Hi, I'd like us to build a bench-top fibre laser marking machine with its own worktable. It's for small workshops that put serial numbers, logos and codes on steel, aluminium, brass and some plastics. They now send that work out and wait a week. Their recipes are written for a pulsed 20 W laser at 1064 nm, so stay with that. We expect to sell 400 a year. We're an ordinary small machine builder: machining, sheet metal, welding and assembly, with finishers, foundries, moulders, extruders, electronics houses and component dealers within reach.

It should mark 100 x 100 mm in one go, on parts from thin plate up to 200 mm tall, with up to 12 kg of part and fixture on the table. The user sets the height by hand, without tools, to within 1 mm of focus and without burning test marks. It must stay there when let go, power or no power. The case can take 480 x 400 mm of bench, not counting controls and leads. Everything has to fit under a shelf 800 mm above the bench, at any height setting, and weigh no more than 25 kg. Customers already own M85x1 lenses with barrels up to 90 mm across, fixtures for M6 holes on a 25 mm grid, and foot pedals and rotary axes with GX16 plugs. Mains is 230 V through a normal IEC lead with a C13 end, and the computer connects by USB-B.

The beam is open, Class 4, used with goggles in a controlled room. I want an emergency stop and a key, and customers must be able to wire in a guard door that kills the laser. After a stop, a power cut or an opened guard it must never come back on by itself. These shops are dusty and smoky and reach 35 °C. The optics have to stay clean, and dropped screws and swarf must not reach mains parts.

---

**What the marking job fixes**

A 160 mm F-theta lens covers 110 x 110 mm and focuses 181 mm below its front. A mirror turn of 10° swings the beam 20°, which gives 160 x 0.349 = 56 mm on the work, enough for half the field. For parts from 0 to 200 mm tall, the lens front must travel from 181 to 381 mm above the table, or the table must move instead.

**Where the laser sits and what moves**

| Choice | Taken | Alternative and why it loses |
|---|---|---|
| Laser source | in the base, with a fibre to the head | On the head: its 4.2 kg adds 41 N to a 50 N lift, and its 245 x 200 mm body dwarfs a 112 mm wide head |
| Height setting | head moves on a column | Moving table: it lifts 120 N of work plus 38 N of plate, and needs 200 mm of travel where the source lies |
| Drive | Tr14x3 screw | Rack with a 20 mm pinion: 50 N x 10 mm = 0.5 N·m always drives it back, so it needs a brake |
| Guide | preloaded size 15 profile rail | Plain slide: 0.1 mm play over a 76 mm carriage tilts the beam, and 222 mm below the head the mark shifts by 0.3 mm |

The case is 420 x 355 x 118 mm on 10 mm feet. The column stands at a rear corner, so the field lies clear of its Ø160 flange.

**A lift that stays put**

The screw's lead angle is atan(3 / (π x 12.5)) = 4.4°. At a friction coefficient of 0.15 the friction angle is about 8.8°, so the thread holds. Raising 50 N takes about 0.07 N·m in the thread and 0.05 N·m at the lower thrust washer, before the rail's drag. That is 5 to 6 N at the rim of a Ø48 knob.

With the weight taken at the housing's middle, 107 mm forward of the screw and 86 mm to its side, the rail block carries 50 x 0.107 = 5.4 N·m one way and 50 x 0.086 = 4.3 N·m the other. Over its 39 mm body that is about 140 and 110 N, against a rating of 11.4 kN. The carriage's tongue passes through a 30 mm slot in the column. A keyway with 0.04 mm play over 51 mm holds the head's bracket level within 0.05°. The slot's round end stops the lift below and the cap stops it above, 263 mm apart.

**Steering the beam and finding focus**

The isolator sends the beam along the head to two galvanometer mirrors 12.5 mm apart, and the second turns it down into the lens. Each motor is clamped 6° off its middle. Its stops then lie at -26° and +14°, which covers the ±10° needed and keeps the mirrors apart when unpowered.

The source's red guide beam follows the laser's axis. A second red pointer crosses it at 21°, so the user turns the knob until the two dots meet. One millimetre of height error parts them by tan 21° = 0.38 mm. The pointer swivels 5° each way, which puts the crossing anywhere from about 130 to 260 mm below the lens and suits other lenses.

**Air in the base, none in the head**

Air enters through 16 slots in the far wall and passes the supplies. Bare, the 5 mm slots would let fine swarf in, so a screwed cover holds 10 mm of open foam over them, pressed to 7 mm. The foam's pores are about 0.6 mm wide and lie some 18 deep, and the cover's 96 cm² of windows pass the air at 1.16 m/s. The source's own fans push it through the heat sink into a room closed by a baffle, and an 80 mm fan blows it out at the rear. I allow 130 W of heat and 40 m³/h: 130 / (1.2 x 1005 x 0.011) = 10 K.

The 0.5 mm gap round table and bottom plate lies over the ledges, but they stop short of the corners, so a welded plate closes each corner. The USB window would leave 1.25 mm open round the plug. A foam collar, its hole 1 mm smaller than the plug, closes that.

The head is a closed box. Its cover presses a 1.5 mm foam gasket to 1 mm, and rubber seals close round the conduit, fibre and leads. The leads have 28 mm² of section, and the seal's halves wouldn't close on them with a 5.6 mm hole of 25 mm². Each hole is therefore 7 mm, or 38 mm². The leads fit in it side by side, and butyl tape fills the gaps between them and round the 6 mm fibre. The two 8 W mirror drivers shed their heat through a ribbed front plate and the housing walls.

**Keeping the laser off until someone asks**

Live runs through the inlet's fuse and switch, the filter, the emergency stop and the key. It feeds the 5 V supply and, through the scanner switch, the ±15 V and 24 V supplies. A relay feeds the laser. A momentary button pulls it in, and it holds itself through the guard socket. Any break drops it, and only the button brings it back. The button's lamp shows that the laser is live.

**Pieces, materials and processes**

| Pieces | Material | Process, and what it asks |
|---|---|---|
| Two case shells, baffle | 5052-H32, 3 mm | laser-cut, bent, welded, powder coated; holes clear of bends, bare earth spot |
| Ledges, corner plates | 5052-H32, 6 mm | laser-cut, ledges tapped after welding |
| Filter cover | 5052-H32, 3 mm | laser-cut, powder coated |
| Bottom plate | 5052-H32, 3 mm | laser-cut, left bare so that it earths the units |
| Table | 6061-T6, 10 mm | laser-cut, tapped blind, anodised; flat-bottomed holes, as a drill's 1.5 mm point would pierce the floor |
| Column, head housing, bracket | 6063-T6 | extruded (about 180 m of column a year), sawn, milled, anodised; even walls, open screw ports |
| Flange, knob, lens adapter | 6061-T6 | turned, anodised; seats and threads in one chucking |
| Cap, carriage, scanner block, isolator clamps, pointer holder, front plate | 6061-T6 | milled or sawn from bar and plate, anodised; round inside corners |
| Cover, rear plate | 5052-H32, 3 mm | laser-cut, anodised black |
| Pointer ball | brass C360 | turned in one chucking |
| Glands | PA6 | moulded; draft, even walls |
| Gland seals | EPDM | pressed in halves |
| Cover gasket, USB collar | EPDM foam | cut from self-adhesive sheet |
| Filter foam | open polyurethane foam, 45 pores an inch | cut from 10 mm sheet; changed from outside |
| Interface board | FR4 | board house; four different plugs, so leads can't be swapped |

Bought: source with isolator, galvanometers with drivers, lens, controller card, supplies, mains inlet, filter, relay, stepper driver, fan, switches, sockets, screw, nut, rail, bearings, conduit, butyl tape, pointer, feet and fasteners.

**Order of assembly**

1. Weld and coat the case, then fit card, fan, inlet, sockets, air filter, USB collar and switches.
2. Fit the units to the bottom plate, lower the case over them and wire up. Lead the isolator out through the rear wall, both glands and the head's rear plate, since none of them can go on later.
3. Earth the table and screw it on.
4. Screw flange to column. Lower in the carriage with its screw and rail, fix the rail from outside, then add cap and knob. Bolt the column to the table.
5. Fit bracket and housing, then scanner, pointer and isolator. Wrap fibre and leads in butyl tape where the seals grip them, then close the ends, seals and glands.
6. Align through the roof window, close the cover, fit adapter and lens, aim the pointer, and test earth and insulation.

**Check against the brief**

| Target | Verdict |
|---|---|
| 20 W, 1064 nm | met by the source bought |
| 100 x 100 mm field | met: 110 x 110 mm, all over the table |
| Parts 0 to 200 mm tall | met: lens front 163 to 426 mm above the table, so parts up to 245 mm |
| 12 kg on the table | met: 120 N at mid-span bends a solid 10 mm plate 0.03 mm, of the 1 mm that focus allows; the blind holes add a little |
| Focus within 1 mm by hand | the screw allows it (1 mm is 120° of knob); reading the dots to be tested |
| Stays when let go | met: the thread holds down to a friction coefficient of about 0.074; creep under vibration to be tested |
| Case 480 x 400 mm | met: 420 x 367 mm with the air filter; the conduit loops about 200 mm out behind it |
| Under 800 mm | met: 689 mm with the head fully up |
| 25 kg | met by estimate: 21 kg, to be weighed |
| M85x1, M6 grid, GX16, C13 lead, USB-B | met for the lens (M85x1, drawn with a 90 mm barrel), the grid (88 M6 holes, 25 mm apart), the lead (C14 inlet) and USB-B (13 x 14 mm window, 10.5 x 11.5 mm plug). Not shown for GX16: the pedal's socket has 2 pins and the rotary axis's 4, and the buyer must say how the customers' plugs are wired |
| Stop, key, guard, no self-restart | missed if a relay contact welds or the start button sticks, otherwise met in the circuit; time to dark after a mains cut to be tested, as the 24 V supply holds charge |
| 35 °C | to be tested: air leaves the base at about 45 °C and the closed head takes 16 W, so the makers' limits for the units must be asked first |
| Clean optics | the head closes: 28 mm² of leads and 10 mm² of butyl tape fill the seal's 38 mm² hole; that smoke stays out is to be tested. The lens's lower face is still open to smoke and needs a changeable window |
| Screws and swarf | met for screws dropped on the table, which blind holes with a 1.4 mm floor stop; fine swarf meets plates under the 0.5 mm gap at the corners, a collar that the USB plug stretches by 1 mm (missed with the lead out, until the window has a cap), and foam some 18 pores deep over the air slots. How much still gets in, and whether the fan moves 40 m³/h through the foam, new and dirty, has to be tested |

Weak spots I accept:
- Full travel takes 88 turns.
- In the top third of travel the head stands 6 mm from the knob, so a fingertip dimple cranks it.
- The slot opens the column's section. I estimate 0.006 mm at the lens per newton of side push, to be tested.
- The fibre's path is about 0.97 m with no room for a spare coil, so the source is ordered with 1 m. The conduit's bend at both ends of travel must be tried.
- The card must have its ports where the plugs clear their neighbours.
Three I don't accept. The lens's lower face is open to smoke until it has its changeable window. With its lead out, the USB window lies open to dust and fine swarf, in the same bay as the mains parts, so it needs a captive cap. And a single relay has no backup. If its contact welds, a guard no longer stops the laser, and the laser comes back with the mains; the emergency stop still cuts it. Two relays with force-guided contacts must feed the laser in series, under a safety relay that refuses to start if either has welded or the button is already down. Still to be worked out are a mount for them, perhaps over the source, where 35 mm of height is free; contacts that bear the source's 110 W / 24 V = 4.6 A and its inrush; and a guard socket with two channels.

The model that follows still has the single relay, and neither the USB cap nor the lens window. I won't release the machine until all three are put right.

design.py (build123d, millimetres) builds the pieces and their assembly, and ends with product, the parts list, where each made piece names the folder of its shop programs. Part 1 of 3:

FILE: design.py
"""Desktop fibre laser marker, 20 W. The rear faces -x."""
import math

from build123d import *


# Screws
PITCH = {3: 0.5, 4: 0.7, 5: 0.8, 6: 1}
CORE = {3: 2.5, 4: 3.3, 5: 4.2, 6: 5}
CLEAR = {3: 3.4, 4: 4.5, 5: 5.5, 6: 6.6}
SINK = {3: 6.8, 4: 9.3, 5: 11.6, 6: 13.5}  # ISO 10642 heads lie just under the face


def grid(dx, dy, x=0, y=0):
    """Four points, dx by dy apart about x, y."""
    return [(x + i * dx / 2, y + j * dy / 2) for i, j in ((-1, -1), (1, -1), (1, 1), (-1, 1))]


# Base
BASE_L, BASE_W, BASE_H, BASE_R, RIM_R = 420, 355, 118, 10, 2
FOOT_H, FOOT_IN, SHEET = 10, 11, 3
SEAM_X, SEAM_Y = 150, 50  # the butt welds in the far and front walls
PANEL_GAP, PANEL_R = 0.5, 7
PANEL_L, PANEL_W = BASE_L - 2 * (SHEET + PANEL_GAP), BASE_W - 2 * (SHEET + PANEL_GAP)
TABLE_T, TABLE_GRID, TABLE_COUNT, TABLE_GRID_X = 10, 25, (8, 11), 290
FIXTURE_TAP, FIXTURE_DRILL = 7, 8.6  # blind, so that no screw, dust or beam gets into the case
LEDGE_W, LEDGE_T, LEDGE_END, CORNER_HOLE = 12, 6, 22, 10  # the corner plates' hole clears a foot's nut
LEDGE_IN = SHEET + LEDGE_W / 2
LONG_TOP, LONG_LOW, SHORT_TOP, SHORT_LOW = (-170, 0, 170), (-100, 100), (-62, 120), (-102, 102)  # screws along the ledges, all clear of the column's flange
DECK_Z, TABLE_Z = FOOT_H + SHEET, FOOT_H + BASE_H
MID_X, MID_Y = BASE_L / 2, BASE_W / 2
FEET = grid(BASE_L - 2 * FOOT_IN, BASE_W - 2 * FOOT_IN, MID_X, MID_Y)

# Walls: places along the wall, and heights
PORT_Z = 71
FAN_Y, FAN_S, FAN_T, FAN_PITCH, FAN_FLANGE, FAN_HUB = 75, 80, 25, 71.5, 4, 35
GRILLE_RINGS, GRILLE_SLOT, GRILLE_WEB = (38, 29, 20, 11), 6, 3
GLAND_Y, GLAND_HOLE = 161, 40  # passes the isolator
INLET_Y, INLET_CUT, INLET_PITCH = 249, (27.5, 47.5), 40  # IEC 60320 C14 module
INLET_TABS = [(-7, 15.5), (7, 15.5), (0, 11.5), (-4, -10.5), (4, -10.5), (-4, -17.5), (4, -17.5)]  # L, N, earth, switch in, switch out
SOCKET_Y, SOCKET_ZS, SOCKET_HOLE = 295, (85, 57), 16.2  # GX16
USB_Y, USB_Z, USB_CUT = 330, 92, (13, 14)  # passes a USB-B plug, 10.5 x 11.5
USB_COLLAR, USB_GRIP = (21, 22), (9.5, 10.5)  # foam over the window, with a hole that the plug stretches
SWITCH_YS, SWITCH_Z = (90, 150, 200, 250), 78  # stop, key, scanner, laser start
SWITCH_HOLE, SWITCH_NOTCH = 22.3, (3.2, 24.1)  # IEC 60947-5-1
INTERLOCK_AT = (172, 90)  # GX16 socket for a guard's switch, in the far wall
VENT_XS, VENT_Z, VENT = range(200, 381, 12), 72, (56, 5)  # air inlet in the far wall
AIR_X, AIR_PAD, AIR_R, AIR_PITCH, AIR_WINDOW, AIR_STEP = 290, (200, 80), 4, (188, 68), (43, 56), 46  # the filter over it

CARD_AT, CARD, CARD_PITCH, CARD_STANDOFF = (54, 72), (100, 70), (70, 62), 18  # on the far wall, its socket at the USB window
DB25_Y, DB15_Y, DSUB_W, HOOD_L = -15, 25, 11, 40  # its IEC 60807 ports; the plugs' hoods pass over filter and supply, and under the table's earth screw
WALL_EARTH, TABLE_EARTH, EARTH_SPOT = (128, 75), (45, 298), 12  # in the far wall, and under the flange; each on a bare spot

# Units on the bottom plate
SOURCE_AT, SOURCE, SOURCE_PITCH = (188, 119), (245, 200, 70), (220, 170)
SUPPLY_24 = dict(at=(290, 281), turn=180, size=(215, 115, 30), holes=grid(150, 50), screw=4, ends=9, pitch=9.5)
SUPPLY_15 = dict(at=(122, 271), turn=0, size=(99, 82, 30), holes=grid(74, 62), screw=3, ends=6, pitch=9.5)
SUPPLY_5 = dict(at=(376, 187), turn=-90, size=(62.5, 51, 28), holes=[(-19.5, 0), (19.5, 0)], screw=3, ends=5, pitch=7.62)
FILTER = dict(at=(50, 268), turn=90, size=(50, 34, 28), holes=[(-31, 0), (31, 0)], foot=1)
RELAY = dict(at=(140, 325), turn=0, size=(28, 22, 36), holes=[(-20, 0), (20, 0)], foot=2)
STEPPER = dict(at=(374, 95), turn=90, size=(67, 55, 21), holes=[(-39.5, 0), (39.5, 0)], foot=2)
BOARD_AT, BOARD, BOARD_PITCH, BOARD_T = (39, 190), (40, 56), (32, 48), 1.6
JST_PITCH = {"XH": 2.5, "PH": 2}
BOARD_PLUGS = {  # 5 V, pointer, pedal, card: place, series and ways; no two are alike, so that each lead fits only its own
    "J1": ((-10, 13), "XH", 2), "J2": ((8, 13), "PH", 2), "J3": ((-10, -13), "XH", 3), "J4": ((6, -13), "PH", 3)}
STANDOFF_H, STANDOFF_D, CLINCH_D = 10, 4.2, 5.4
EARTH_AT, STUD_L, TERMINAL_T, WASHER_T, TOOTHED_T, EARTH_NUT_T = (48, 324), 16, 0.75, 0.9, 0.5, 3.2

# The baffle shuts the source's outlet and the fan into a room of their own
BAFFLE_GAP, GROMMET_AT, GROMMET_HOLE = 1.5, (62, 92), 20
BAFFLE_X, BAFFLE_Y = 100, SOURCE_AT[1] + SOURCE[1] / 2 + BAFFLE_GAP + SHEET
BAFFLE_ZS = (DECK_Z + PANEL_GAP, TABLE_Z - TABLE_T - PANEL_GAP)
NOTCH_X, NOTCH_Y, NOTCH_Z = BAFFLE_X - BASE_R - 2 * SHEET, SOURCE_AT[1] - SOURCE[1] / 2 - BAFFLE_GAP, DECK_Z + SOURCE[2] + BAFFLE_GAP  # over the source
LEDGE_NOTCH, LEDGE_NOTCH_ZS = NOTCH_Y, [(FOOT_H, DECK_Z + LEDGE_T + BAFFLE_GAP), (TABLE_Z - TABLE_T - LEDGE_T - BAFFLE_GAP, TABLE_Z)]

# Column, about its own foot
COLUMN_X, COLUMN_Y = 85, 253
COLUMN_W, COLUMN_D, COLUMN_H, COLUMN_R, COLUMN_WALL = 102, 50, 461, 5, 3
GROOVE_Y, GROOVE_W, GROOVE_DEPTH = -5.5, 9, 2
SLOT_W, SLOT_Z = 30, 108
COLUMN_PORTS, COLUMN_BOSS, COLUMN_TAP = grid(88, 36), 4.6, 14
FLANGE_D, FLANGE_T, FLANGE_SCREW_R = 160, 8, 66
FLANGE_SCREWS = [(FLANGE_SCREW_R, 0), (0, FLANGE_SCREW_R), (-FLANGE_SCREW_R, 0), (0, -FLANGE_SCREW_R)]
CAP_T = 10
KNOB_D, KNOB_H, KNOB_HUB_D, KNOB_HUB_H, KNOB_GAP = 48, 19, 30, 2, 0.5
KNOB_BORE, KNOB_SCREW_Z = 16, 9
DIMPLE_X, DIMPLE_D, DIMPLE_DEPTH = -14.5, 16, 5  # a fingertip cranks the knob where the raised head stands beside it
RAIL_W, RAIL_L, RAIL_PITCH, RAIL_TAP = 15, 340, 60, 8  # ISO 12090 size 15, tapped from below
SLIDER_W, SLIDER_H, SLIDER_L, SLIDER_GAP, SLIDER_PITCH, SLIDER_TAP = 34, 28, 61.4, 4.3, 26, 5  # its block
RAIL_X, RAIL_Z, RAIL_PAD, RAIL_WALL, RAIL_GROOVE, RAIL_LIP = 42, 290, 20, 5, 12, 3  # its seat inside the column's front wall
RAIL_SCREWS = [(k - 2.5) * RAIL_PITCH for k in range(6)]
BEARING_ID, BEARING_OD, BEARING_L, BEARING_FLANGE_D, BEARING_FLANGE_T = 10, 12, 7, 18, 1  # the screw's plain bearings
THRUST_WASHER, END_FLOAT = (10.5, 18, 1.6), 1.2  # ISO 7092
LEAD_D, LEAD, LEAD_ROOT, NUT_CORE, NUT_ROOT, FLANK = 14, 3, 10.5, 11, 14.5, 15  # ISO 2904 Tr14x3
BACKLASH, JOURNAL_D, JOURNAL_LOW, SHANK_TOP, FLAT_L, FLAT_Y = 0.1, 9.97, 5.5, 25, 11, 4
SHOULDER_ZS = (BEARING_FLANGE_T + THRUST_WASHER[2], COLUMN_H - BEARING_FLANGE_T - END_FLOAT - THRUST_WASHER[2])
NUT_D, NUT_SPIGOT, NUT_L, NUT_FLANGE_D, NUT_FLANGE_T, NUT_SCREW_YS = 20, 19.94, 20, 34, 5, (-13.5, 13.5)
CARRIAGE_Z, CARRIAGE_W, CARRIAGE_D, CARRIAGE_H, SLIDER_Z, NUT_SEAT, SCREW_BORE = 212, 33, 40, 76, 38.5, 21, 19
SLIDER_X, SLIDER_SCREWS = RAIL_X - SLIDER_H, grid(SLIDER_PITCH, SLIDER_PITCH, 0, SLIDER_Z)
CHANNEL_PLAY = 0.5  # the block bears on the channel's far shoulder, the side of the rail's lip, and is clear of the near one
CHANNEL_YS = (-SLIDER_W / 2 - CHANNEL_PLAY, SLIDER_W / 2)
TONGUE_W, BRACKET_Y = 28, -COLUMN_D / 2 - 1
KEY_DEPTH, KEY_PLAY, TONGUE_TAP, NUT_TAP = 2, 0.04, 13.5, 8  # the tongue keys the bracket level
TONGUE_Y, TONGUE_R = BRACKET_Y - KEY_DEPTH, (TONGUE_W - KEY_PLAY) / 2
BRACKET_W, BRACKET_T, BRACKET_H, BRACKET_R, SHELF_T, SHELF_L = 70, 10, 51, 3, 6, 115
BRACKET_XS, BRACKET_ZS, SHELF_YS = (-10, 10), (32, 45, 58), (-47, 23)
COLUMN_Z = TABLE_Z + FLANGE_T

# Head, about the lens axis on its underside
HEAD_X, HEAD_Y, HEAD_Z = 290, 167, 422
HEAD_REAR, HEAD_FRONT, HEAD_W, HEAD_H, HEAD_TOP_R, HEAD_LOW_R = -300, 104, 112, 93, 9, 3
HEAD_WALL, HEAD_FLOOR, HEAD_BOSS, HEAD_TAP = 3, 6, 4.5, 10
HEAD_PORTS, HEAD_GLAND_Z = grid(101, 80, 0, HEAD_H / 2), 49
COVER_W, COVER_PROUD, PAD, PAD_Z = 84, 1, (100, 60), 46
COVER_PLAY, COVER_PITCH, ROOF_T, WINDOW, WINDOW_R = 0.5, (128, 74), 4.5, (364, 52), 9
GASKET_W, GASKET_T, GASKET_ROOM = 6, 1.5, 1
HEAD_MID, COVER_Z = (HEAD_REAR + HEAD_FRONT) / 2, HEAD_H + COVER_PROUD - SHEET
PAD_T, RIB_H, RIB_GAP, RIB_COUNT = 4, 5, 4, 12  # ribs that cool the drivers
GLAND_S, GLAND_T, GLAND_PITCH, GLAND_H, GLAND_ROOT_D, GLAND_TIP_D = 66, 8, 56, 24, 38, 35
GLAND_WALL, GLAND_RECESS, GLAND_BOSS, GLAND_FILLET = 3, 5, 3.8, 1
GLAND_BORES = (34, 30.5)  # at the root and the tip; the isolator passes
SEAL_D, SEAL_T, SEAL_HOLE, SEAL_XS = 46, 6, 7, (-4.5, 4.5)  # its holes close on the fibre and the leads, both wrapped in butyl tape
CONDUIT_D, CONDUIT_ROOT, CONDUIT_BORE, CONDUIT_PITCH = 26, 23, 21, 4.5
ADAPTER_D, ADAPTER_H, ADAPTER_TOP_D, ADAPTER_BEVEL = 88, 31, 82, 10
ADAPTER_T, ADAPTER_HOLE, ADAPTER_BORE, ADAPTER_SCREWS = 5, 66, 82, grid(53, 53)
LENS_THREAD, LENS_THREAD_L, ADAPTER_THREAD_L, ADAPTER_RELIEF = 85, 12.5, 13, 3  # M85x1 F-theta mount
LENS_L, LENS_SHOULDER, LENS_HOLE, WORK_DISTANCE = 50, 40.5, 58, 181
MIRROR_GAP, MIRROR_LENS, MIRROR_W, MIRROR_X_L, MIRROR_Y_L, MIRROR_STEM = 12.5, 15, 17.5, 10.4, 22, 5  # for a 10 mm beam
MIRROR_Y_R, GALVO_SWING, GALVO_CLOCK = 4, 20, 6  # each galvanometer is clamped so far off its middle that its stops keep the mirrors apart
SCAN_RANGE = [-GALVO_SWING - GALVO_CLOCK, GALVO_SWING - GALVO_CLOCK]
BEAM_Z = LENS_SHOULDER - ADAPTER_H + MIRROR_LENS
BEAM_H = BEAM_Z - HEAD_FLOOR
GALVO_D, LUG_W, LUG_TAIL, SLIT = 18, 28, 18.5, 2
BLOCK_YS, BLOCK_H, X_LUG_T, Y_LUG_XS, BLOCK_SCREWS, BLOCK_TAP = (29, 41), 44.5, 14, (28, 44), ((-6, 35), (36, 35)), 12
X_CLAMP, Y_CLAMP = (MIRROR_GAP - 13.7, BLOCK_H - X_LUG_T / 2), (sum(Y_LUG_XS) / 2, -13.7)
ISOLATOR_D, ISOLATOR_L, ISOLATOR_X = 30, 165, -25
CLAMP_W, CLAMP_T, CLAMP_PITCH, CLAMP_TAP, CLAMP_XS = 56, 16, 42, 8, (-155, -55)
POINTER_D, POINTER_L, POINTER_TILT = 6, 35, 21
BALL_D, BALL_L, BALL_SEAT, BALL_AIM, POINTER_TAIL = 20, 17, 18, 5, 11  # the pointer swivels so many degrees each way
HOLDER, HOLDER_SCREWS = (25, 40, 6), ((0, -15), (0, 15))
BALL_RISE = math.sqrt(BALL_D ** 2 - BALL_SEAT ** 2) / 2  # from either seat to the ball's centre
POINTER_Z = HEAD_FLOOR + BALL_RISE
FOCUS_Z = LENS_SHOULDER - ADAPTER_H - LENS_L - WORK_DISTANCE
POINTER_X = (POINTER_Z - FOCUS_Z) * math.tan(math.radians(POINTER_TILT))
DRIVER, DRIVER_YS, DRIVER_Z, DRIVER_PITCH = (44, 52, 20), (-28, 28), 50, 44

# The conduit's path, from the base to the head
CONDUIT = [(-GLAND_H, GLAND_Y, PORT_Z), (-89, 152, 61), (-145, 115, 55), (-181, 64, 66), (-187, 25, 91), (-180, 5, 128), (-163, 9, 176),
           (-145, 35, 224), (-141, 68, 275), (-149, 108, 332), (-158, 139, 372), (-152, 156, 407),
           (-60, HEAD_Y, HEAD_Z + HEAD_GLAND_Z), (HEAD_X + HEAD_REAR - SHEET - GLAND_H, HEAD_Y, HEAD_Z + HEAD_GLAND_Z)]

# Hole patterns
SHELF_SCREWS = [(COLUMN_X - HEAD_X + x, y) for x in BRACKET_XS for y in SHELF_YS]
CLAMP_SCREWS = [(x, MIRROR_GAP + side * CLAMP_PITCH / 2) for x in CLAMP_XS for side in (-1, 1)]
POINTER_SCREWS = [(POINTER_X + x, y) for x, y in HOLDER_SCREWS]
COVER_SCREWS = [(HEAD_MID + (k - 1.5) * COVER_PITCH[0], side * COVER_PITCH[1] / 2) for k in range(4) for side in (-1, 1)]
DRIVER_SCREWS = [(y, DRIVER_Z + side * DRIVER_PITCH / 2) for y in DRIVER_YS for side in (-1, 1)]
STANDOFFS, CARD_STANDOFFS = grid(*BOARD_PITCH, *BOARD_AT), grid(*CARD_PITCH, *CARD_AT)
INLET_SCREWS = [(INLET_Y + side * INLET_PITCH / 2, PORT_Z) for side in (-1, 1)]
BASE_GLAND_SCREWS = grid(GLAND_PITCH, GLAND_PITCH, GLAND_Y, PORT_Z)
HEAD_GLAND_SCREWS = grid(GLAND_PITCH, GLAND_PITCH, 0, HEAD_GLAND_Z)
FAN_SCREWS = grid(FAN_PITCH, FAN_PITCH, FAN_Y, PORT_Z)
AIR_SCREWS = grid(*AIR_PITCH, AIR_X, VENT_Z)
TABLE_FLANGE = [(COLUMN_X + x, COLUMN_Y + y) for x, y in FLANGE_SCREWS]

UP, DOWN, REAR, FRONT, NEAR, FAR = (0, 0, 1), (0, 0, -1), (-1, 0, 0), (1, 0, 0), (0, -1, 0), (0, 1, 0)
ON, UNDER = (Align.CENTER, Align.CENTER, Align.MIN), (Align.CENTER, Align.CENTER, Align.MAX)


def facing(way, *point):
    """A place whose z axis points that way; on an upright face its y axis points up."""
    return Plane(point, (1, 0, 0) if way[2] else (-way[1], way[0], 0), way).location


def level(z, points, way=UP):
    return [facing(way, x, y, z) for x, y in points]


def upright(x, points, way):
    return [facing(way, x, y, z) for y, z in points]


def far_wall(inward, points):
    """Places at (x, z), so far inside the far wall's outer face."""
    return [facing(NEAR, x, BASE_W - inward, z) for x, z in points]


def rim(along_x, along_y):
    """Screw places over the four ledges."""
    return ([(MID_X + x, y) for x in along_x for y in (LEDGE_IN, BASE_W - LEDGE_IN)]
            + [(x, MID_Y + y) for y in along_y for x in (LEDGE_IN, BASE_L - LEDGE_IN)])


def unit_place(unit):
    return Location((*unit["at"], DECK_Z), unit["turn"])


def unit_screws(*units):
    return [tuple((unit_place(unit) * Pos(hole)).position)[:2] for unit in units for hole in unit["holes"]]


def holes(d, depth, places):
    with Locations(places):
        Cylinder(d / 2, depth, align=UNDER, mode=Mode.SUBTRACT)


def tapped(d, depth, places):
    """Blind threads, drilled three pitches deeper."""
    holes(d, depth, places)
    holes(CORE[d], depth + 3 * PITCH[d], places)


def countersunk(d, depth, places):
    with Locations(places):
        CounterSinkHole(CLEAR[d] / 2, SINK[d] / 2, depth, 90)


def box(xs, ys, zs, mode=Mode.ADD):
    with Locations((xs[0], ys[0], zs[0])):
        Box(xs[1] - xs[0], ys[1] - ys[0], zs[1] - zs[0], align=Align.MIN, mode=mode)


def turned(*profile):
    """A round piece from its half section of (radius, z)."""
    with BuildPart() as piece:
        with BuildSketch(Plane.XZ):
            Polygon(*profile, align=None)
        revolve(axis=Axis.Z)
    return piece.part


def screw_ports(places, core, boss, middle):
    """Bosses with open screw ports in the corners of an extruded section."""
    for x, y in places:
        out_x, out_y = math.copysign(1, x - middle[0]), math.copysign(1, y - middle[1])
        with Locations((x, y)):
            Circle(boss)
            with Locations((out_x * boss / 2.2, 0), (0, out_y * boss / 2.2)):
                Circle(boss * 0.7)
            Circle(core / 2, mode=Mode.SUBTRACT)
            Rectangle(boss + 1, core / 2, math.degrees(math.atan2(-out_y, -out_x)), (Align.MIN, Align.CENTER), Mode.SUBTRACT)


# ---- Base

def rear_openings():
    """In (y, z)."""
    with BuildSketch() as openings:
        with Locations((FAN_Y, PORT_Z)):
            for r in GRILLE_RINGS:
                Circle(r)
                Circle(r - GRILLE_SLOT, mode=Mode.SUBTRACT)
            Rectangle(FAN_S, GRILLE_WEB, mode=Mode.SUBTRACT)
            Rectangle(GRILLE_WEB, FAN_S, mode=Mode.SUBTRACT)
        with Locations(FAN_SCREWS):
            Circle(CLEAR[4] / 2)
        with Locations((GLAND_Y, PORT_Z)):
            Circle(GLAND_HOLE / 2)
        with Locations((INLET_Y, PORT_Z)):
            RectangleRounded(*INLET_CUT, 2)
        with Locations([(SOCKET_Y, z) for z in SOCKET_ZS]):
            Circle(SOCKET_HOLE / 2)
        with Locations((USB_Y, USB_Z)):
            RectangleRounded(*USB_CUT, 0.5)
    return openings.sketch


def shell_walls(mode):
    """The ring of walls with its rounded rim, parted at the two seams."""
    with BuildPart() as ring:
        with BuildSketch(Pos(MID_X, MID_Y, FOOT_H)):
            RectangleRounded(BASE_L, BASE_W, BASE_R)
            RectangleRounded(BASE_L - 2 * SHEET, BASE_W - 2 * SHEET, BASE_R - SHEET, mode=Mode.SUBTRACT)
        extrude(amount=BASE_H)
        fillet(ring.faces().sort_by(Axis.Z)[-1].outer_wire().edges(), RIM_R)
        box((SEAM_X, 2 * BASE_L), (SEAM_Y, 2 * BASE_W), (0, 2 * TABLE_Z), mode)
    return ring.part

def switch_holes():
    """In (y, z), each with the notch that keeps its switch from turning."""
    with BuildSketch() as openings, Locations([(y, SWITCH_Z) for y in SWITCH_YS]):
        Circle(SWITCH_HOLE / 2)
        Rectangle(SWITCH_NOTCH[0], SWITCH_NOTCH[1] - SWITCH_HOLE / 2, align=(Align.CENTER, Align.MIN))
    return openings.sketch


def make_rear_shell():
    with BuildPart() as shell:
        add(shell_walls(Mode.SUBTRACT))
        with BuildSketch(Plane.YZ):
            add(rear_openings())
        extrude(amount=SHEET, dir=FRONT, mode=Mode.SUBTRACT)
        holes(3, SHEET, upright(0, BASE_GLAND_SCREWS + INLET_SCREWS, REAR))
        holes(STANDOFF_D, SHEET, far_wall(SHEET, CARD_STANDOFFS))
        holes(4, SHEET, far_wall(SHEET, [WALL_EARTH]))
    return shell.part


def make_front_shell():
    with BuildPart() as shell:
        add(shell_walls(Mode.INTERSECT))
        with BuildSketch(Plane.YZ.offset(BASE_L)):
            add(switch_holes())
        extrude(amount=SHEET, dir=REAR, mode=Mode.SUBTRACT)
        holes(SOCKET_HOLE, SHEET, far_wall(SHEET, [INTERLOCK_AT]))
        holes(STANDOFF_D, SHEET, far_wall(SHEET, AIR_SCREWS))
        with BuildSketch([facing(FAR, x, BASE_W, VENT_Z) for x in VENT_XS]):
            SlotOverall(*VENT, 90)
        extrude(amount=-SHEET, mode=Mode.SUBTRACT)
    return shell.part

def make_baffle():
    with BuildPart() as baffle:
        with BuildSketch(Plane.XY.offset(BAFFLE_ZS[0])):
            RectangleRounded(2 * BAFFLE_X, 2 * BAFFLE_Y, BASE_R)
            RectangleRounded(2 * (BAFFLE_X - SHEET), 2 * (BAFFLE_Y - SHEET), BASE_R - SHEET, mode=Mode.SUBTRACT)
            with Locations((SHEET, SHEET)):
                Rectangle(BASE_L, BASE_W, align=Align.MIN, mode=Mode.INTERSECT)
        extrude(amount=BAFFLE_ZS[1] - BAFFLE_ZS[0])
        box((NOTCH_X, BASE_L), (NOTCH_Y, BASE_W), (0, NOTCH_Z), Mode.SUBTRACT)
        for zs in LEDGE_NOTCH_ZS:
            box((0, LEDGE_NOTCH), (0, BASE_W), zs, Mode.SUBTRACT)
            box((0, BASE_L), (0, LEDGE_NOTCH), zs, Mode.SUBTRACT)
        holes(GROMMET_HOLE, SHEET, far_wall(BASE_W - BAFFLE_Y + SHEET, [GROMMET_AT]))
    return baffle.part


def make_ledge(side, screws):
    with BuildPart() as ledge:
        Box(side - 2 * LEDGE_END, LEDGE_W, LEDGE_T, align=ON)
        holes(4, LEDGE_T, level(LEDGE_T, [(x, 0) for x in screws]))
    return ledge.part


def make_long_ledge():
    return make_ledge(BASE_L, LONG_TOP + LONG_LOW)


def make_short_ledge():
    return make_ledge(BASE_W, SHORT_TOP + SHORT_LOW)


def make_corner_plate():
    """Closes the corner between two ledges, where swarf could pass the panel's edge."""
    side = LEDGE_END - SHEET
    with BuildPart() as plate:
        with BuildSketch() as outline:
            Polygon((0, 0), (side, 0), (side, LEDGE_W), (LEDGE_W, side), (0, side), align=None)
            fillet(outline.vertices().sort_by_distance((0, 0))[0], BASE_R - SHEET)
        extrude(amount=LEDGE_T)
        holes(CORNER_HOLE, LEDGE_T, level(LEDGE_T, [(FOOT_IN - SHEET, FOOT_IN - SHEET)]))
    return plate.part


def make_filter_foam():
    """Drawn as thick as its cover presses it."""
    high = STANDOFF_H - SHEET
    with BuildPart() as foam:
        with BuildSketch():
            RectangleRounded(*AIR_PAD, AIR_R)
        extrude(amount=high)
        holes(STANDOFF_D, high, level(high, grid(*AIR_PITCH)))
    return foam.part


def make_filter_cover():
    with BuildPart() as cover:
        with BuildSketch():
            RectangleRounded(*AIR_PAD, AIR_R)
            with GridLocations(AIR_STEP, 0, 4, 1):
                RectangleRounded(*AIR_WINDOW, 3, mode=Mode.SUBTRACT)
        extrude(amount=SHEET)
        holes(CLEAR[3], SHEET, level(SHEET, grid(*AIR_PITCH)))
    return cover.part


def make_usb_collar():
    with BuildPart() as collar:
        with BuildSketch():
            Rectangle(*USB_COLLAR)
            Rectangle(*USB_GRIP, mode=Mode.SUBTRACT)
        extrude(amount=GASKET_T)
    return collar.part


def panel_outline():
    with BuildSketch() as outline:
        with Locations((MID_X, MID_Y)):
            RectangleRounded(PANEL_L, PANEL_W, PANEL_R)
    return outline.sketch


def make_bottom_plate():
    with BuildPart() as plate:
        extrude(panel_outline(), SHEET)
        holes(CLEAR[4], SHEET, level(SHEET, rim(LONG_LOW, SHORT_LOW) + grid(*SOURCE_PITCH, *SOURCE_AT) + unit_screws(SUPPLY_24, FILTER, RELAY, STEPPER)))
        holes(CLEAR[3], SHEET, level(SHEET, unit_screws(SUPPLY_15, SUPPLY_5)))
        holes(CLINCH_D, SHEET, level(SHEET, FEET))
        holes(STANDOFF_D, SHEET, level(SHEET, STANDOFFS))
        holes(4, SHEET, level(SHEET, [EARTH_AT]))
    return plate.part


def table_grid():
    """M6 holes for fixtures, even about the table's centre line."""
    return [(TABLE_GRID_X + at.position.X, MID_Y + at.position.Y) for at in GridLocations(TABLE_GRID, TABLE_GRID, *TABLE_COUNT).local_locations]


def make_table():
    with BuildPart() as table:
        extrude(panel_outline(), TABLE_T)
        holes(6, FIXTURE_TAP, level(TABLE_T, table_grid()))
        holes(CORE[6], FIXTURE_DRILL, level(TABLE_T, table_grid()))
        holes(6, TABLE_T, level(TABLE_T, TABLE_FLANGE))
        countersunk(4, TABLE_T, level(TABLE_T, rim(LONG_TOP, SHORT_TOP) + [TABLE_EARTH]))
    return table.part


def make_interface_board():
    with BuildPart() as board:
        Box(*BOARD, BOARD_T, align=ON)
        holes(3.2, BOARD_T, level(BOARD_T, grid(*BOARD_PITCH)))
    return board.part


# ---- Column

def column_section():
    with BuildSketch() as section:
        RectangleRounded(COLUMN_W, COLUMN_D, COLUMN_R)
        RectangleRounded(COLUMN_W - 2 * COLUMN_WALL, COLUMN_D - 2 * COLUMN_WALL, COLUMN_R, mode=Mode.SUBTRACT)  # solid behind the screw ports
        with Locations((-COLUMN_W / 2, GROOVE_Y)):
            Rectangle(GROOVE_DEPTH + COLUMN_WALL, GROOVE_W + 2 * COLUMN_WALL, align=(Align.MIN, Align.CENTER))
            Rectangle(GROOVE_DEPTH + COLUMN_WALL, GROOVE_Y - COLUMN_PORTS[0][1], align=(Align.MIN, Align.MAX))  # the groove's back runs into the near port's boss
            Rectangle(2 * GROOVE_DEPTH, GROOVE_W, mode=Mode.SUBTRACT)
        with Locations((RAIL_X, 0)):  # the rail's seat
            Rectangle(COLUMN_W / 2 - RAIL_X, RAIL_PAD, align=(Align.MIN, Align.CENTER))
        with Locations((RAIL_X, RAIL_W / 2)):  # the lip that lines it up
            Rectangle(RAIL_LIP, (RAIL_PAD - RAIL_W) / 2, align=(Align.MAX, Align.MIN))
        with Locations((RAIL_X + RAIL_WALL, 0)):  # the groove for its screws' heads
            Rectangle(COLUMN_D, RAIL_GROOVE, align=(Align.MIN, Align.CENTER), mode=Mode.SUBTRACT)
        screw_ports(COLUMN_PORTS, CORE[5], COLUMN_BOSS, (0, 0))
    return section.sketch


def make_column():
    with BuildPart() as column:
        extrude(column_section(), COLUMN_H)
        with BuildSketch(facing(NEAR, 0, -COLUMN_D / 2, COLUMN_H)):
            SlotOverall(2 * (COLUMN_H - SLOT_Z), SLOT_W, 90)
        extrude(amount=-COLUMN_WALL, mode=Mode.SUBTRACT)
        holes(5, COLUMN_TAP, level(0, COLUMN_PORTS, DOWN) + level(COLUMN_H, COLUMN_PORTS))
        holes(CLEAR[5], RAIL_WALL, upright(RAIL_X + RAIL_WALL, [(0, RAIL_Z + z) for z in RAIL_SCREWS], FRONT))
    return column.part


def make_flange():
    with BuildPart() as flange:
        Cylinder(FLANGE_D / 2, FLANGE_T, align=UNDER)
        Hole(BEARING_OD / 2)
        countersunk(6, FLANGE_T, level(0, FLANGE_SCREWS))
        countersunk(5, FLANGE_T, level(-FLANGE_T, COLUMN_PORTS, DOWN))
    return flange.part


def make_cap():
    with BuildPart() as cap:
        with BuildSketch():
            RectangleRounded(COLUMN_W, COLUMN_D, COLUMN_R)
        extrude(amount=CAP_T)
        Hole(BEARING_OD / 2)
        countersunk(5, CAP_T, level(CAP_T, COLUMN_PORTS))
    return cap.part


def make_knob():
    with BuildPart() as knob:
        with Locations((0, 0, KNOB_HUB_H)):
            Cylinder(KNOB_D / 2, KNOB_H, align=ON)
        chamfer(knob.edges().filter_by(GeomType.CIRCLE), 0.5)
        Cylinder(KNOB_HUB_D / 2, KNOB_HUB_H, align=ON)
        holes(BEARING_ID, KNOB_BORE, [facing(DOWN, 0, 0, 0)])
        holes(BEARING_ID - 0.2, KNOB_BORE + 0.6, [facing(DOWN, 0, 0, 0)])
        holes(5, KNOB_D / 2, [facing(FAR, 0, KNOB_D / 2, KNOB_SCREW_Z)])
        with Locations((DIMPLE_X, 0, KNOB_HUB_H + KNOB_H - DIMPLE_DEPTH + DIMPLE_D / 2)):
            Sphere(DIMPLE_D / 2, mode=Mode.SUBTRACT)
    return knob.part


def tongue_outline():
    """In (x, z); its round end seats in the end of the column's slot."""
    with BuildSketch() as outline:
        Rectangle(2 * TONGUE_R, CARRIAGE_H, align=(Align.CENTER, Align.MIN))
        Circle(TONGUE_R)
    return outline.sketch


def make_carriage():
    with BuildPart() as carriage:
        Box(CARRIAGE_W, CARRIAGE_D, CARRIAGE_H, align=ON)
        with BuildSketch(facing(NEAR, 0, TONGUE_Y, 0)):
            add(tongue_outline())
        extrude(amount=TONGUE_Y + CARRIAGE_D / 2)
        box((SLIDER_X, CARRIAGE_W), CHANNEL_YS, (0, CARRIAGE_H), Mode.SUBTRACT)  # one shoulder of this channel squares it to the rail's block
        holes(CLEAR[4], CARRIAGE_W, upright(SLIDER_X, SLIDER_SCREWS, FRONT))
        holes(NUT_D, NUT_SEAT, level(0, [(0, 0)], DOWN))
        Hole(SCREW_BORE / 2)
        tapped(3, NUT_TAP, level(0, [(0, y) for y in NUT_SCREW_YS], DOWN))
        tapped(4, TONGUE_TAP, [facing(NEAR, x, TONGUE_Y, z) for x in BRACKET_XS for z in BRACKET_ZS])
    return carriage.part


SHELF_Z, SHELF_Y = HEAD_Z - COLUMN_Z - CARRIAGE_Z, HEAD_Y - COLUMN_Y


def bracket_section():
    """In the carriage's (y, z)."""
    with BuildSketch() as section:
        with Locations((BRACKET_Y, SHELF_Z)):
            Rectangle(SHELF_L, SHELF_T, align=Align.MAX)
            Rectangle(BRACKET_T, BRACKET_H, align=Align.MAX)
        fillet(section.vertices().sort_by_distance((BRACKET_Y - BRACKET_T, SHELF_Z - SHELF_T))[0], BRACKET_R)
    return section.sketch


def make_bracket():
    with BuildPart() as bracket:
        with BuildSketch(Plane.YZ):
            add(bracket_section())
        extrude(amount=BRACKET_W / 2, both=True)
        box((-TONGUE_W / 2, TONGUE_W / 2), (TONGUE_Y, 0), (0, CARRIAGE_H), Mode.SUBTRACT)
        holes(CLEAR[4], BRACKET_T, [facing(FAR, x, BRACKET_Y, z) for x in BRACKET_XS for z in BRACKET_ZS])
        holes(CLEAR[4], SHELF_T, level(SHELF_Z, [(x, SHELF_Y + y) for x in BRACKET_XS for y in SHELF_YS]))
    return bracket.part


# ---- Head

def head_outline():
    """In (y, z)."""
    with BuildSketch() as outline:
        Rectangle(HEAD_W, HEAD_H, align=(Align.CENTER, Align.MIN))
        fillet(outline.vertices().group_by(Axis.Y)[-1], HEAD_TOP_R)
        fillet(outline.vertices().group_by(Axis.Y)[0], HEAD_LOW_R)
    return outline.sketch


def housing_section():
    """A closed box; its roof is stepped for the cover and, deeper, for the gasket."""
    with BuildSketch() as section:
        add(head_outline())
        with Locations((0, HEAD_FLOOR)):
            Rectangle(HEAD_W - 2 * HEAD_WALL, COVER_Z - ROOF_T - HEAD_FLOOR, align=(Align.CENTER, Align.MIN), mode=Mode.SUBTRACT)
        screw_ports(HEAD_PORTS, CORE[4], HEAD_BOSS, (0, HEAD_H / 2))
        add(head_outline(), mode=Mode.INTERSECT)
        with Locations((0, COVER_Z)):
            Rectangle(COVER_W + 2 * COVER_PLAY, SHEET, align=(Align.CENTER, Align.MIN), mode=Mode.SUBTRACT)
            Rectangle(WINDOW[1] + 2 * (GASKET_W + COVER_PLAY), 2 * GASKET_ROOM, mode=Mode.SUBTRACT)
    return section.sketch


def window_outline(margin=0):
    with BuildSketch() as outline, Locations((HEAD_MID, 0)):
        RectangleRounded(WINDOW[0] + 2 * margin, WINDOW[1] + 2 * margin, WINDOW_R + margin)
    return outline.sketch


def make_housing():
    with BuildPart() as housing:
        with BuildSketch(Plane.YZ.offset(HEAD_REAR)):
            add(housing_section())
        extrude(amount=HEAD_FRONT - HEAD_REAR)
        with BuildSketch(Plane.XY.offset(COVER_Z)):
            add(window_outline())
        extrude(amount=-ROOF_T, mode=Mode.SUBTRACT)
        holes(3, ROOF_T, level(COVER_Z, COVER_SCREWS))
        holes(4, HEAD_TAP, upright(HEAD_REAR, HEAD_PORTS, REAR) + upright(HEAD_FRONT, HEAD_PORTS, FRONT))
        holes(LENS_HOLE, HEAD_FLOOR, level(0, [(0, 0)], DOWN))
        holes(BALL_SEAT, HEAD_FLOOR, level(0, [(POINTER_X, 0)], DOWN))
        countersunk(4, HEAD_FLOOR, level(0, BLOCK_SCREWS, DOWN))
        holes(CLEAR[4], HEAD_FLOOR, level(0, CLAMP_SCREWS, DOWN))
        holes(CLEAR[3], HEAD_FLOOR, level(0, POINTER_SCREWS, DOWN))
        holes(4, HEAD_FLOOR, level(0, SHELF_SCREWS, DOWN))
        holes(3, HEAD_FLOOR, level(0, ADAPTER_SCREWS, DOWN))
    return housing.part


def cover_outline():
    with BuildSketch() as outline, Locations((HEAD_MID, 0)):
        RectangleRounded(HEAD_FRONT - HEAD_REAR - 2 * COVER_PLAY, COVER_W, 1)
    return outline.sketch


def make_cover():
    with BuildPart() as cover:
        extrude(cover_outline(), SHEET)
        countersunk(3, SHEET, level(SHEET, COVER_SCREWS))
    return cover.part


def make_cover_gasket():
    with BuildPart() as gasket:
        with BuildSketch():
            add(window_outline(GASKET_W))
            add(window_outline(), mode=Mode.SUBTRACT)
        extrude(amount=GASKET_T)
    return gasket.part


def make_rear_plate():
    with BuildPart() as plate:
        extrude(head_outline(), SHEET, UP)
        holes(CLEAR[4], SHEET, level(SHEET, HEAD_PORTS))
        holes(GLAND_HOLE, SHEET, level(SHEET, [(0, HEAD_GLAND_Z)]))
        holes(3, SHEET, level(SHEET, HEAD_GLAND_SCREWS))
    return plate.part


def pad_outline():
    with BuildSketch() as outline:
        with Locations((0, PAD_Z)):
            RectangleRounded(*PAD, 2)
    return outline.sketch


def make_front_plate():
    with BuildPart() as plate:
        extrude(head_outline(), SHEET, UP)
        extrude(pad_outline(), SHEET + PAD_T + RIB_H)
        with Locations((0, PAD_Z, SHEET + PAD_T)), GridLocations(2 * RIB_GAP, 0, RIB_COUNT, 1):
            Box(RIB_GAP, PAD[1], RIB_H, align=ON, mode=Mode.SUBTRACT)
        holes(CLEAR[4], SHEET, level(SHEET, HEAD_PORTS))
        holes(3, SHEET + PAD_T, level(0, DRIVER_SCREWS, DOWN))
    return plate.part

def gland_room():
    """The gland's hollow, with its bore and screw holes."""
    with BuildPart() as room:
        with BuildSketch() as recess:
            Rectangle(GLAND_S - 2 * GLAND_WALL, GLAND_S - 2 * GLAND_WALL)
            with Locations(grid(GLAND_PITCH + 1, GLAND_PITCH + 1)):
                Circle(GLAND_BOSS, mode=Mode.SUBTRACT)
            fillet(recess.vertices(), 1.5 * GLAND_FILLET)
        extrude(amount=GLAND_RECESS, taper=2)
        fillet(room.edges().group_by(Axis.Z)[-1], GLAND_FILLET)
        with Locations((0, 0, GLAND_RECESS)):
            Cone(GLAND_BORES[0] / 2, GLAND_BORES[1] / 2, GLAND_H - GLAND_RECESS, align=ON)
        with Locations(grid(GLAND_PITCH, GLAND_PITCH)):
            Cone(CLEAR[3] / 2 + 0.15, CLEAR[3] / 2, GLAND_T, align=ON)
    return room.part


def make_gland():
    with BuildPart() as gland:
        with BuildSketch():
            RectangleRounded(GLAND_S, GLAND_S, 3)
        extrude(amount=GLAND_T, taper=2)
        with Locations((0, 0, GLAND_T)):
            Cone(GLAND_ROOT_D / 2, GLAND_TIP_D / 2, GLAND_H - GLAND_T, align=ON)
        fillet(gland.edges().filter_by(GeomType.CIRCLE).filter_by(lambda e: e.radius > GLAND_T), 1.2)
        add(gland_room(), mode=Mode.SUBTRACT)
    return gland.part


def corrugations():
    """The conduit's outside within a gland, as (radius, z)."""
    rib = ((CONDUIT_D, 0), (CONDUIT_D, 2), (CONDUIT_ROOT, 2.5), (CONDUIT_ROOT, 4))
    return [(d / 2, SEAL_T + k * CONDUIT_PITCH + z) for k in range(round((GLAND_H - SEAL_T) / CONDUIT_PITCH)) for d, z in rib] + [(CONDUIT_D / 2, GLAND_H)]


def make_gland_seal():
    """One of two halves. Their ribs lie in the conduit's grooves, where the gland's cone keeps them; their floor shuts the wall's hole."""
    with BuildPart() as seal:
        add(turned((0, 0), (SEAL_D / 2, 0), (SEAL_D / 2, SEAL_T), (GLAND_BORES[0] / 2, SEAL_T), (GLAND_BORES[1] / 2, GLAND_H), *corrugations()[::-1], (0, SEAL_T)))
        holes(SEAL_HOLE, SEAL_T, level(SEAL_T, [(x, 0) for x in SEAL_XS]))
        split(bisect_by=Plane.ZX)
    return seal.part


def make_lens_adapter():
    r, relief = ADAPTER_D / 2, ADAPTER_THREAD_L + ADAPTER_RELIEF - ADAPTER_H
    with BuildPart() as adapter:
        add(turned((ADAPTER_HOLE / 2, 0), (ADAPTER_TOP_D / 2, 0), (r, -ADAPTER_BEVEL), (r, -ADAPTER_H), (LENS_THREAD / 2, -ADAPTER_H),
                   (LENS_THREAD / 2, relief), (ADAPTER_BORE / 2, relief), (ADAPTER_BORE / 2, -ADAPTER_T), (ADAPTER_HOLE / 2, -ADAPTER_T)))
        holes(CLEAR[3], ADAPTER_T, level(0, ADAPTER_SCREWS))
    return adapter.part

def make_scanner_block():
    x_lug, y_lug = (-LUG_W / 2, LUG_W / 2), (BEAM_H - LUG_W / 2, BEAM_H + LUG_W / 2)
    x_clamp, y_clamp = upright(x_lug[1], [X_CLAMP], FRONT), level(y_lug[1], [Y_CLAMP])
    with BuildPart() as block:
        box((x_lug[0], Y_LUG_XS[1]), BLOCK_YS, (0, BLOCK_H))
        box(x_lug, (MIRROR_GAP - LUG_TAIL, BLOCK_YS[0]), (BLOCK_H - X_LUG_T, BLOCK_H))
        box(Y_LUG_XS, (-LUG_TAIL, BLOCK_YS[0]), y_lug)
        holes(GALVO_D, X_LUG_T, level(BLOCK_H, [(0, MIRROR_GAP)]))
        holes(GALVO_D, Y_LUG_XS[1] - Y_LUG_XS[0], upright(Y_LUG_XS[1], [(0, BEAM_H)], FRONT))
        box((-SLIT / 2, SLIT / 2), (-LUG_TAIL, MIRROR_GAP), (0, BLOCK_H), Mode.SUBTRACT)
        box(Y_LUG_XS, (-LUG_TAIL, 0), (BEAM_H - SLIT / 2, BEAM_H + SLIT / 2), Mode.SUBTRACT)
        holes(CLEAR[3], LUG_W / 2, x_clamp + y_clamp)
        holes(3, LUG_W, x_clamp + y_clamp)
        tapped(4, BLOCK_TAP, level(0, BLOCK_SCREWS, DOWN))
    return block.part


def make_isolator_clamp():
    with BuildPart() as clamp:
        Box(CLAMP_T, CLAMP_W, 2 * BEAM_H)
        holes(ISOLATOR_D, CLAMP_T, [facing(FRONT, CLAMP_T / 2, 0, 0)])
        box((-CLAMP_T, CLAMP_T), (-CLAMP_W, 0), (-SLIT / 2, SLIT / 2), Mode.SUBTRACT)
        holes(CLEAR[4], BEAM_H, [facing(UP, 0, -CLAMP_PITCH / 2, BEAM_H)])
        holes(4, BEAM_H, [facing(DOWN, 0, -CLAMP_PITCH / 2, -BEAM_H)])
        tapped(4, CLAMP_TAP, [facing(DOWN, 0, CLAMP_PITCH / 2, -BEAM_H)])
    return clamp.part


def make_pointer_ball():
    with BuildPart() as ball:
        Sphere(BALL_D / 2)
        Box(2 * BALL_D, 2 * BALL_D, BALL_L, mode=Mode.INTERSECT)
        Hole(POINTER_D / 2)
    return ball.part


def make_pointer_holder():
    """Presses the ball into its seat in the floor; its screws are worked from outside."""
    with BuildPart() as holder:
        Box(*HOLDER, align=ON)
        Hole(BALL_SEAT / 2)
        holes(3, HOLDER[2], level(HOLDER[2], HOLDER_SCREWS))
    return holder.part


# ---- Bought parts; an electric unit is one solid with its insulated terminals

def make_screw(kind, d, length):
    r, tip = d / 2, [(0, -length), (0.38 * d, -length), (d / 2, 0.12 * d - length)]
    head, top = {"cap": ([(r, 0), (0.75 * d + 0.5, 0), (0.75 * d + 0.5, 0.9 * d), (0.65 * d + 0.5, d)], d),
                 "button": ([(r, 0), (0.95 * d, 0), (0.95 * d, 0.1 * d), (0.75 * d, 0.38 * d), (0.4 * d, 0.55 * d)], 0.55 * d),
                 "sunk": ([(r, -0.62 * d), (1.12 * d, 0)], 0), "set": ([(r, 0)], 0)}[kind]
    with BuildPart() as screw:
        add(turned(*tip, *head, (0, top)))
        with BuildSketch(Plane.XY.offset(top)):
            RegularPolygon(d * (0.45 if kind == "cap" else 0.3), 6)
        extrude(amount=-0.45 * d, mode=Mode.SUBTRACT)
    return screw.part


def make_nut(d, flats, high):
    with BuildPart() as nut:
        with BuildSketch():
            RegularPolygon(flats / 2, 6, major_radius=False)
            Circle(d / 2, mode=Mode.SUBTRACT)
        extrude(amount=high)
    return nut.part


def make_ring(bore, outside, high):
    return turned((bore / 2, 0), (outside / 2, 0), (outside / 2, high), (bore / 2, high))


def make_rod(d, length):
    return turned((0, 0), (d / 2 - 0.4, 0), (d / 2, 0.4), (d / 2, length - 0.4), (d / 2 - 0.4, length), (0, length))


def make_bearing():
    """Pressed into an H7 hole; its flange lies on z = 0."""
    r, seat, flange, end = BEARING_ID / 2 + 0.02, BEARING_OD / 2 + 0.03, BEARING_FLANGE_D / 2, BEARING_FLANGE_T - BEARING_L
    return turned((r, end), (seat, end), (seat, 0), (flange, 0), (flange, BEARING_FLANGE_T), (r, BEARING_FLANGE_T))


def cut_thread(root, mouth, z, turns):
    """The trapezoidal groove, outside or inside."""
    def width(d):
        flare = (d - (LEAD_D - LEAD / 2)) * math.tan(math.radians(FLANK))
        return LEAD / 2 - flare if mouth < root else LEAD / 2 + BACKLASH + flare
    with BuildPart(mode=Mode.PRIVATE) as groove:
        with BuildSketch(Plane.XZ):
            Polygon(*[(d / 2, side * width(d) / 2) for d, side in ((root, -1), (mouth, -1), (mouth, 1), (root, 1))], align=None)
        sweep(path=Edge.make_helix(LEAD, LEAD, root / 2), is_frenet=True)
    with Locations([(0, 0, z + k * LEAD) for k in range(turns)]):
        add(groove.part, mode=Mode.SUBTRACT)


def make_lead_screw():
    r, j, (low, high), top = LEAD_D / 2, JOURNAL_D / 2, SHOULDER_ZS, COLUMN_H + SHANK_TOP
    with BuildPart() as screw:
        add(turned((0, -JOURNAL_LOW), (j - 0.5, -JOURNAL_LOW), (j, 0.5 - JOURNAL_LOW), (j, low), (r, low),
                   (r, high), (j, high), (j, top - 0.5), (j - 0.5, top), (0, top)))
        cut_thread(LEAD_ROOT, LEAD_D + 0.6, CARRIAGE_Z % LEAD - LEAD, COLUMN_H // LEAD + 1)
        box((-r, r), (FLAT_Y, r), (top - FLAT_L, top), Mode.SUBTRACT)
    return screw.part


def make_lead_nut():
    with BuildPart() as nut:
        Cylinder(NUT_FLANGE_D / 2, NUT_FLANGE_T, align=UNDER)
        Cylinder(NUT_SPIGOT / 2, NUT_L, align=ON)
        holes(NUT_CORE, NUT_L + NUT_FLANGE_T, [Pos(0, 0, NUT_L)])
        cut_thread(NUT_ROOT, NUT_CORE - 0.6, -2.5 * LEAD, NUT_L // LEAD + 5)
        holes(CLEAR[3], NUT_FLANGE_T, level(0, [(0, y) for y in NUT_SCREW_YS]))
    return nut.part


def rail_bar(length, play=0):
    """Along y, with its seat on z = 0."""
    side, waist, top = RAIL_W / 2 + play, RAIL_W / 2 - 2 + play, RAIL_W + play
    with BuildPart() as bar:
        with BuildSketch(Plane.XZ):
            Polygon((0, 0), (side, 0), (side, 6.5), (waist, 8.5), (waist, 10), (side, 12), (side, top), (0, top), align=None)
            mirror(about=Plane.YZ)
        extrude(amount=length / 2, both=True)
    return bar.part


def make_rail():
    with BuildPart() as rail:
        add(rail_bar(RAIL_L))
        holes(5, RAIL_TAP, level(0, [(0, y) for y in RAIL_SCREWS], DOWN))
    return rail.part


def make_rail_block():
    with BuildPart() as block:
        with Locations((0, 0, SLIDER_GAP)):
            Box(SLIDER_W, SLIDER_L - 22, SLIDER_H - SLIDER_GAP, align=ON)
            Box(SLIDER_W - 1, SLIDER_L, SLIDER_H - SLIDER_GAP - 1, align=ON)  # end caps
        add(rail_bar(SLIDER_L, 0.02), mode=Mode.SUBTRACT)
        holes(4, SLIDER_TAP, level(SLIDER_H, grid(SLIDER_PITCH, SLIDER_PITCH)))
    return block.part


def make_conduit_end():
    return turned(*corrugations(), (CONDUIT_BORE / 2, GLAND_H), (CONDUIT_BORE / 2, SEAL_T))


def make_grommet():
    r = GROMMET_HOLE / 2
    return turned((7.5, 2), (r + 2.5, 2), (r + 2.5, 0), (r, 0), (r, -SHEET), (r + 1, -SHEET), (r - 1, -SHEET - 4), (7.5, -SHEET - 4))


def make_clinch_nut():
    return turned((2, -0.9), (CLINCH_D / 2, -0.9), (CLINCH_D / 2, 0), (3.95, 0), (3.95, 2), (2, 2))


def make_foot():
    return turned((2.15, 0), (9.5, 0), (9.5, -4.5), (10, -5), (10, -6.5), (9.5, -7), (9.5, 1 - FOOT_H), (8.5, -FOOT_H), (4.5, -FOOT_H), (4.5, -2.8), (2.15, -2.8))


def make_ring_terminal():
    with BuildPart() as terminal:
        add(make_ring(4.3, 8, TERMINAL_T))
        box((3, 8), (-1.4, 1.4), (0, TERMINAL_T))
        with Locations(facing(FRONT, 7, 0, 2.2)):
            Cylinder(2.15, 10, align=ON)
    return terminal.part


def make_fan_frame():
    with BuildPart() as frame:
        with BuildSketch(Plane.XY, Plane.XY.offset(FAN_T - FAN_FLANGE)):
            RectangleRounded(FAN_S, FAN_S, 3.5)
        extrude(amount=FAN_FLANGE)
        Cylinder(FAN_S / 2 - 0.2, FAN_T, align=ON)
        holes(FAN_S - 3.6, FAN_T, [Pos(0, 0, FAN_T)])
        holes(4.3, FAN_T, level(FAN_T, grid(FAN_PITCH, FAN_PITCH)))
        Cylinder(FAN_HUB / 2, 3, align=ON)
        with PolarLocations(FAN_S / 4, 4):
            Box(FAN_S / 2 - 2, 3, 3, align=ON)
    return frame.part


def make_fan_rotor():
    with BuildPart() as rotor:
        with Locations((0, 0, FAN_T / 2 + 1.5)):
            Cylinder(FAN_HUB / 2, FAN_T - 3.8)
            with PolarLocations(FAN_HUB / 2 + 8, 7):
                Box(20, 22, 1, rotation=(45, 0, 0))
    return rotor.part


def make_inlet():
    """The socket lies at +y, the rocker at -y."""
    with BuildPart() as inlet:
        with BuildSketch():
            RectangleRounded(31, 51.5, 2)
            with GridLocations(INLET_PITCH, 0, 2, 1):
                Circle(5)
            make_hull()
        extrude(amount=3)
        with BuildSketch():
            RectangleRounded(INLET_CUT[0] - 0.4, INLET_CUT[1] - 0.4, 2.3)
        extrude(amount=-24)
        with BuildSketch(Plane.XY.offset(3)):
            Polygon((-12.3, 21.8), (-12.3, 10.2), (-7.3, 5.2), (7.3, 5.2), (12.3, 10.2), (12.3, 21.8), align=None)
            with Locations((0, -14)):
                Rectangle(19.2, 13)
        extrude(amount=-16.5, mode=Mode.SUBTRACT)
        box((-12, 12), (-4.3, 3.7), (2, 3), Mode.SUBTRACT)  # fuse drawer
        with Locations((-7, 15.5, -14), (7, 15.5, -14), (0, 11.5, -14)):
            Box(2, 4, 15.5, align=ON)
        with Locations([(x, y, -24) for x, y in INLET_TABS]):
            Box(0.8, 4.8, 8, align=UNDER)
        countersunk(3, 3, level(3, [(-INLET_PITCH / 2, 0), (INLET_PITCH / 2, 0)]))
    return inlet.part


def make_rocker():
    with BuildPart() as rocker:
        with BuildSketch(Plane.XZ):
            Polygon((-8.2, -3), (8.2, -3), (8.8, 3.2), (0, 1.8), (-8.8, 3.2), align=None)
        extrude(amount=6.3, both=True)
    return rocker.part


def make_socket():
    return turned((6, -7.5), (8, -7.5), (8, -2.5), (9.5, -2.5), (9.5, 0), (8, 0), (8, 11.1), (7.6, 11.5), (6.6, 11.5),
                  (6.6, 2), (6, 2), (6, 1), (6.6, 1), (6.6, -6.5), (6, -6.5))


def make_socket_insert(pins):
    with BuildPart() as insert:
        with Locations((0, 0, 1)):
            Cylinder(6.6, 7.5, align=UNDER)
        with Locations((0, 0, -12)), PolarLocations(3.8, pins):
            Cylinder(1, 21.5, align=ON)
    return insert.part


def make_interlock_plug():
    with BuildPart() as plug:
        add(turned((0, 2.5), (6.45, 2.5), (6.45, 11.5), (8, 11.5), (8, 5.5), (9.5, 5.5), (9.5, 15), (8.5, 15), (8.5, 30), (0, 30)))
        with Locations((0, 0, 2.5)), PolarLocations(3.8, 3):
            Cylinder(1, 8, align=ON, mode=Mode.SUBTRACT)
    return plug.part


def make_switch_body():
    with BuildPart() as body:
        add(turned((0, -20), (11, -20), (11, 0), (14.75, 0), (14.75, 11), (9.6, 11), (9.6, -2), (0, -2)))
        box((-1.5, 1.5), (10, 12.7), (-2, 0))  # the lug in the wall's notch
    return body.part


def make_stop_head():
    return turned((0, 3), (9.5, 3), (9.5, 20), (20, 20), (20, 33), (16, 38), (0, 39))


def make_key_lock():
    with BuildPart() as lock:
        add(make_rod(19, 11))
        with Locations((0, 0, 11)):
            Box(2.5, 22, 31, align=ON)
    return lock.part
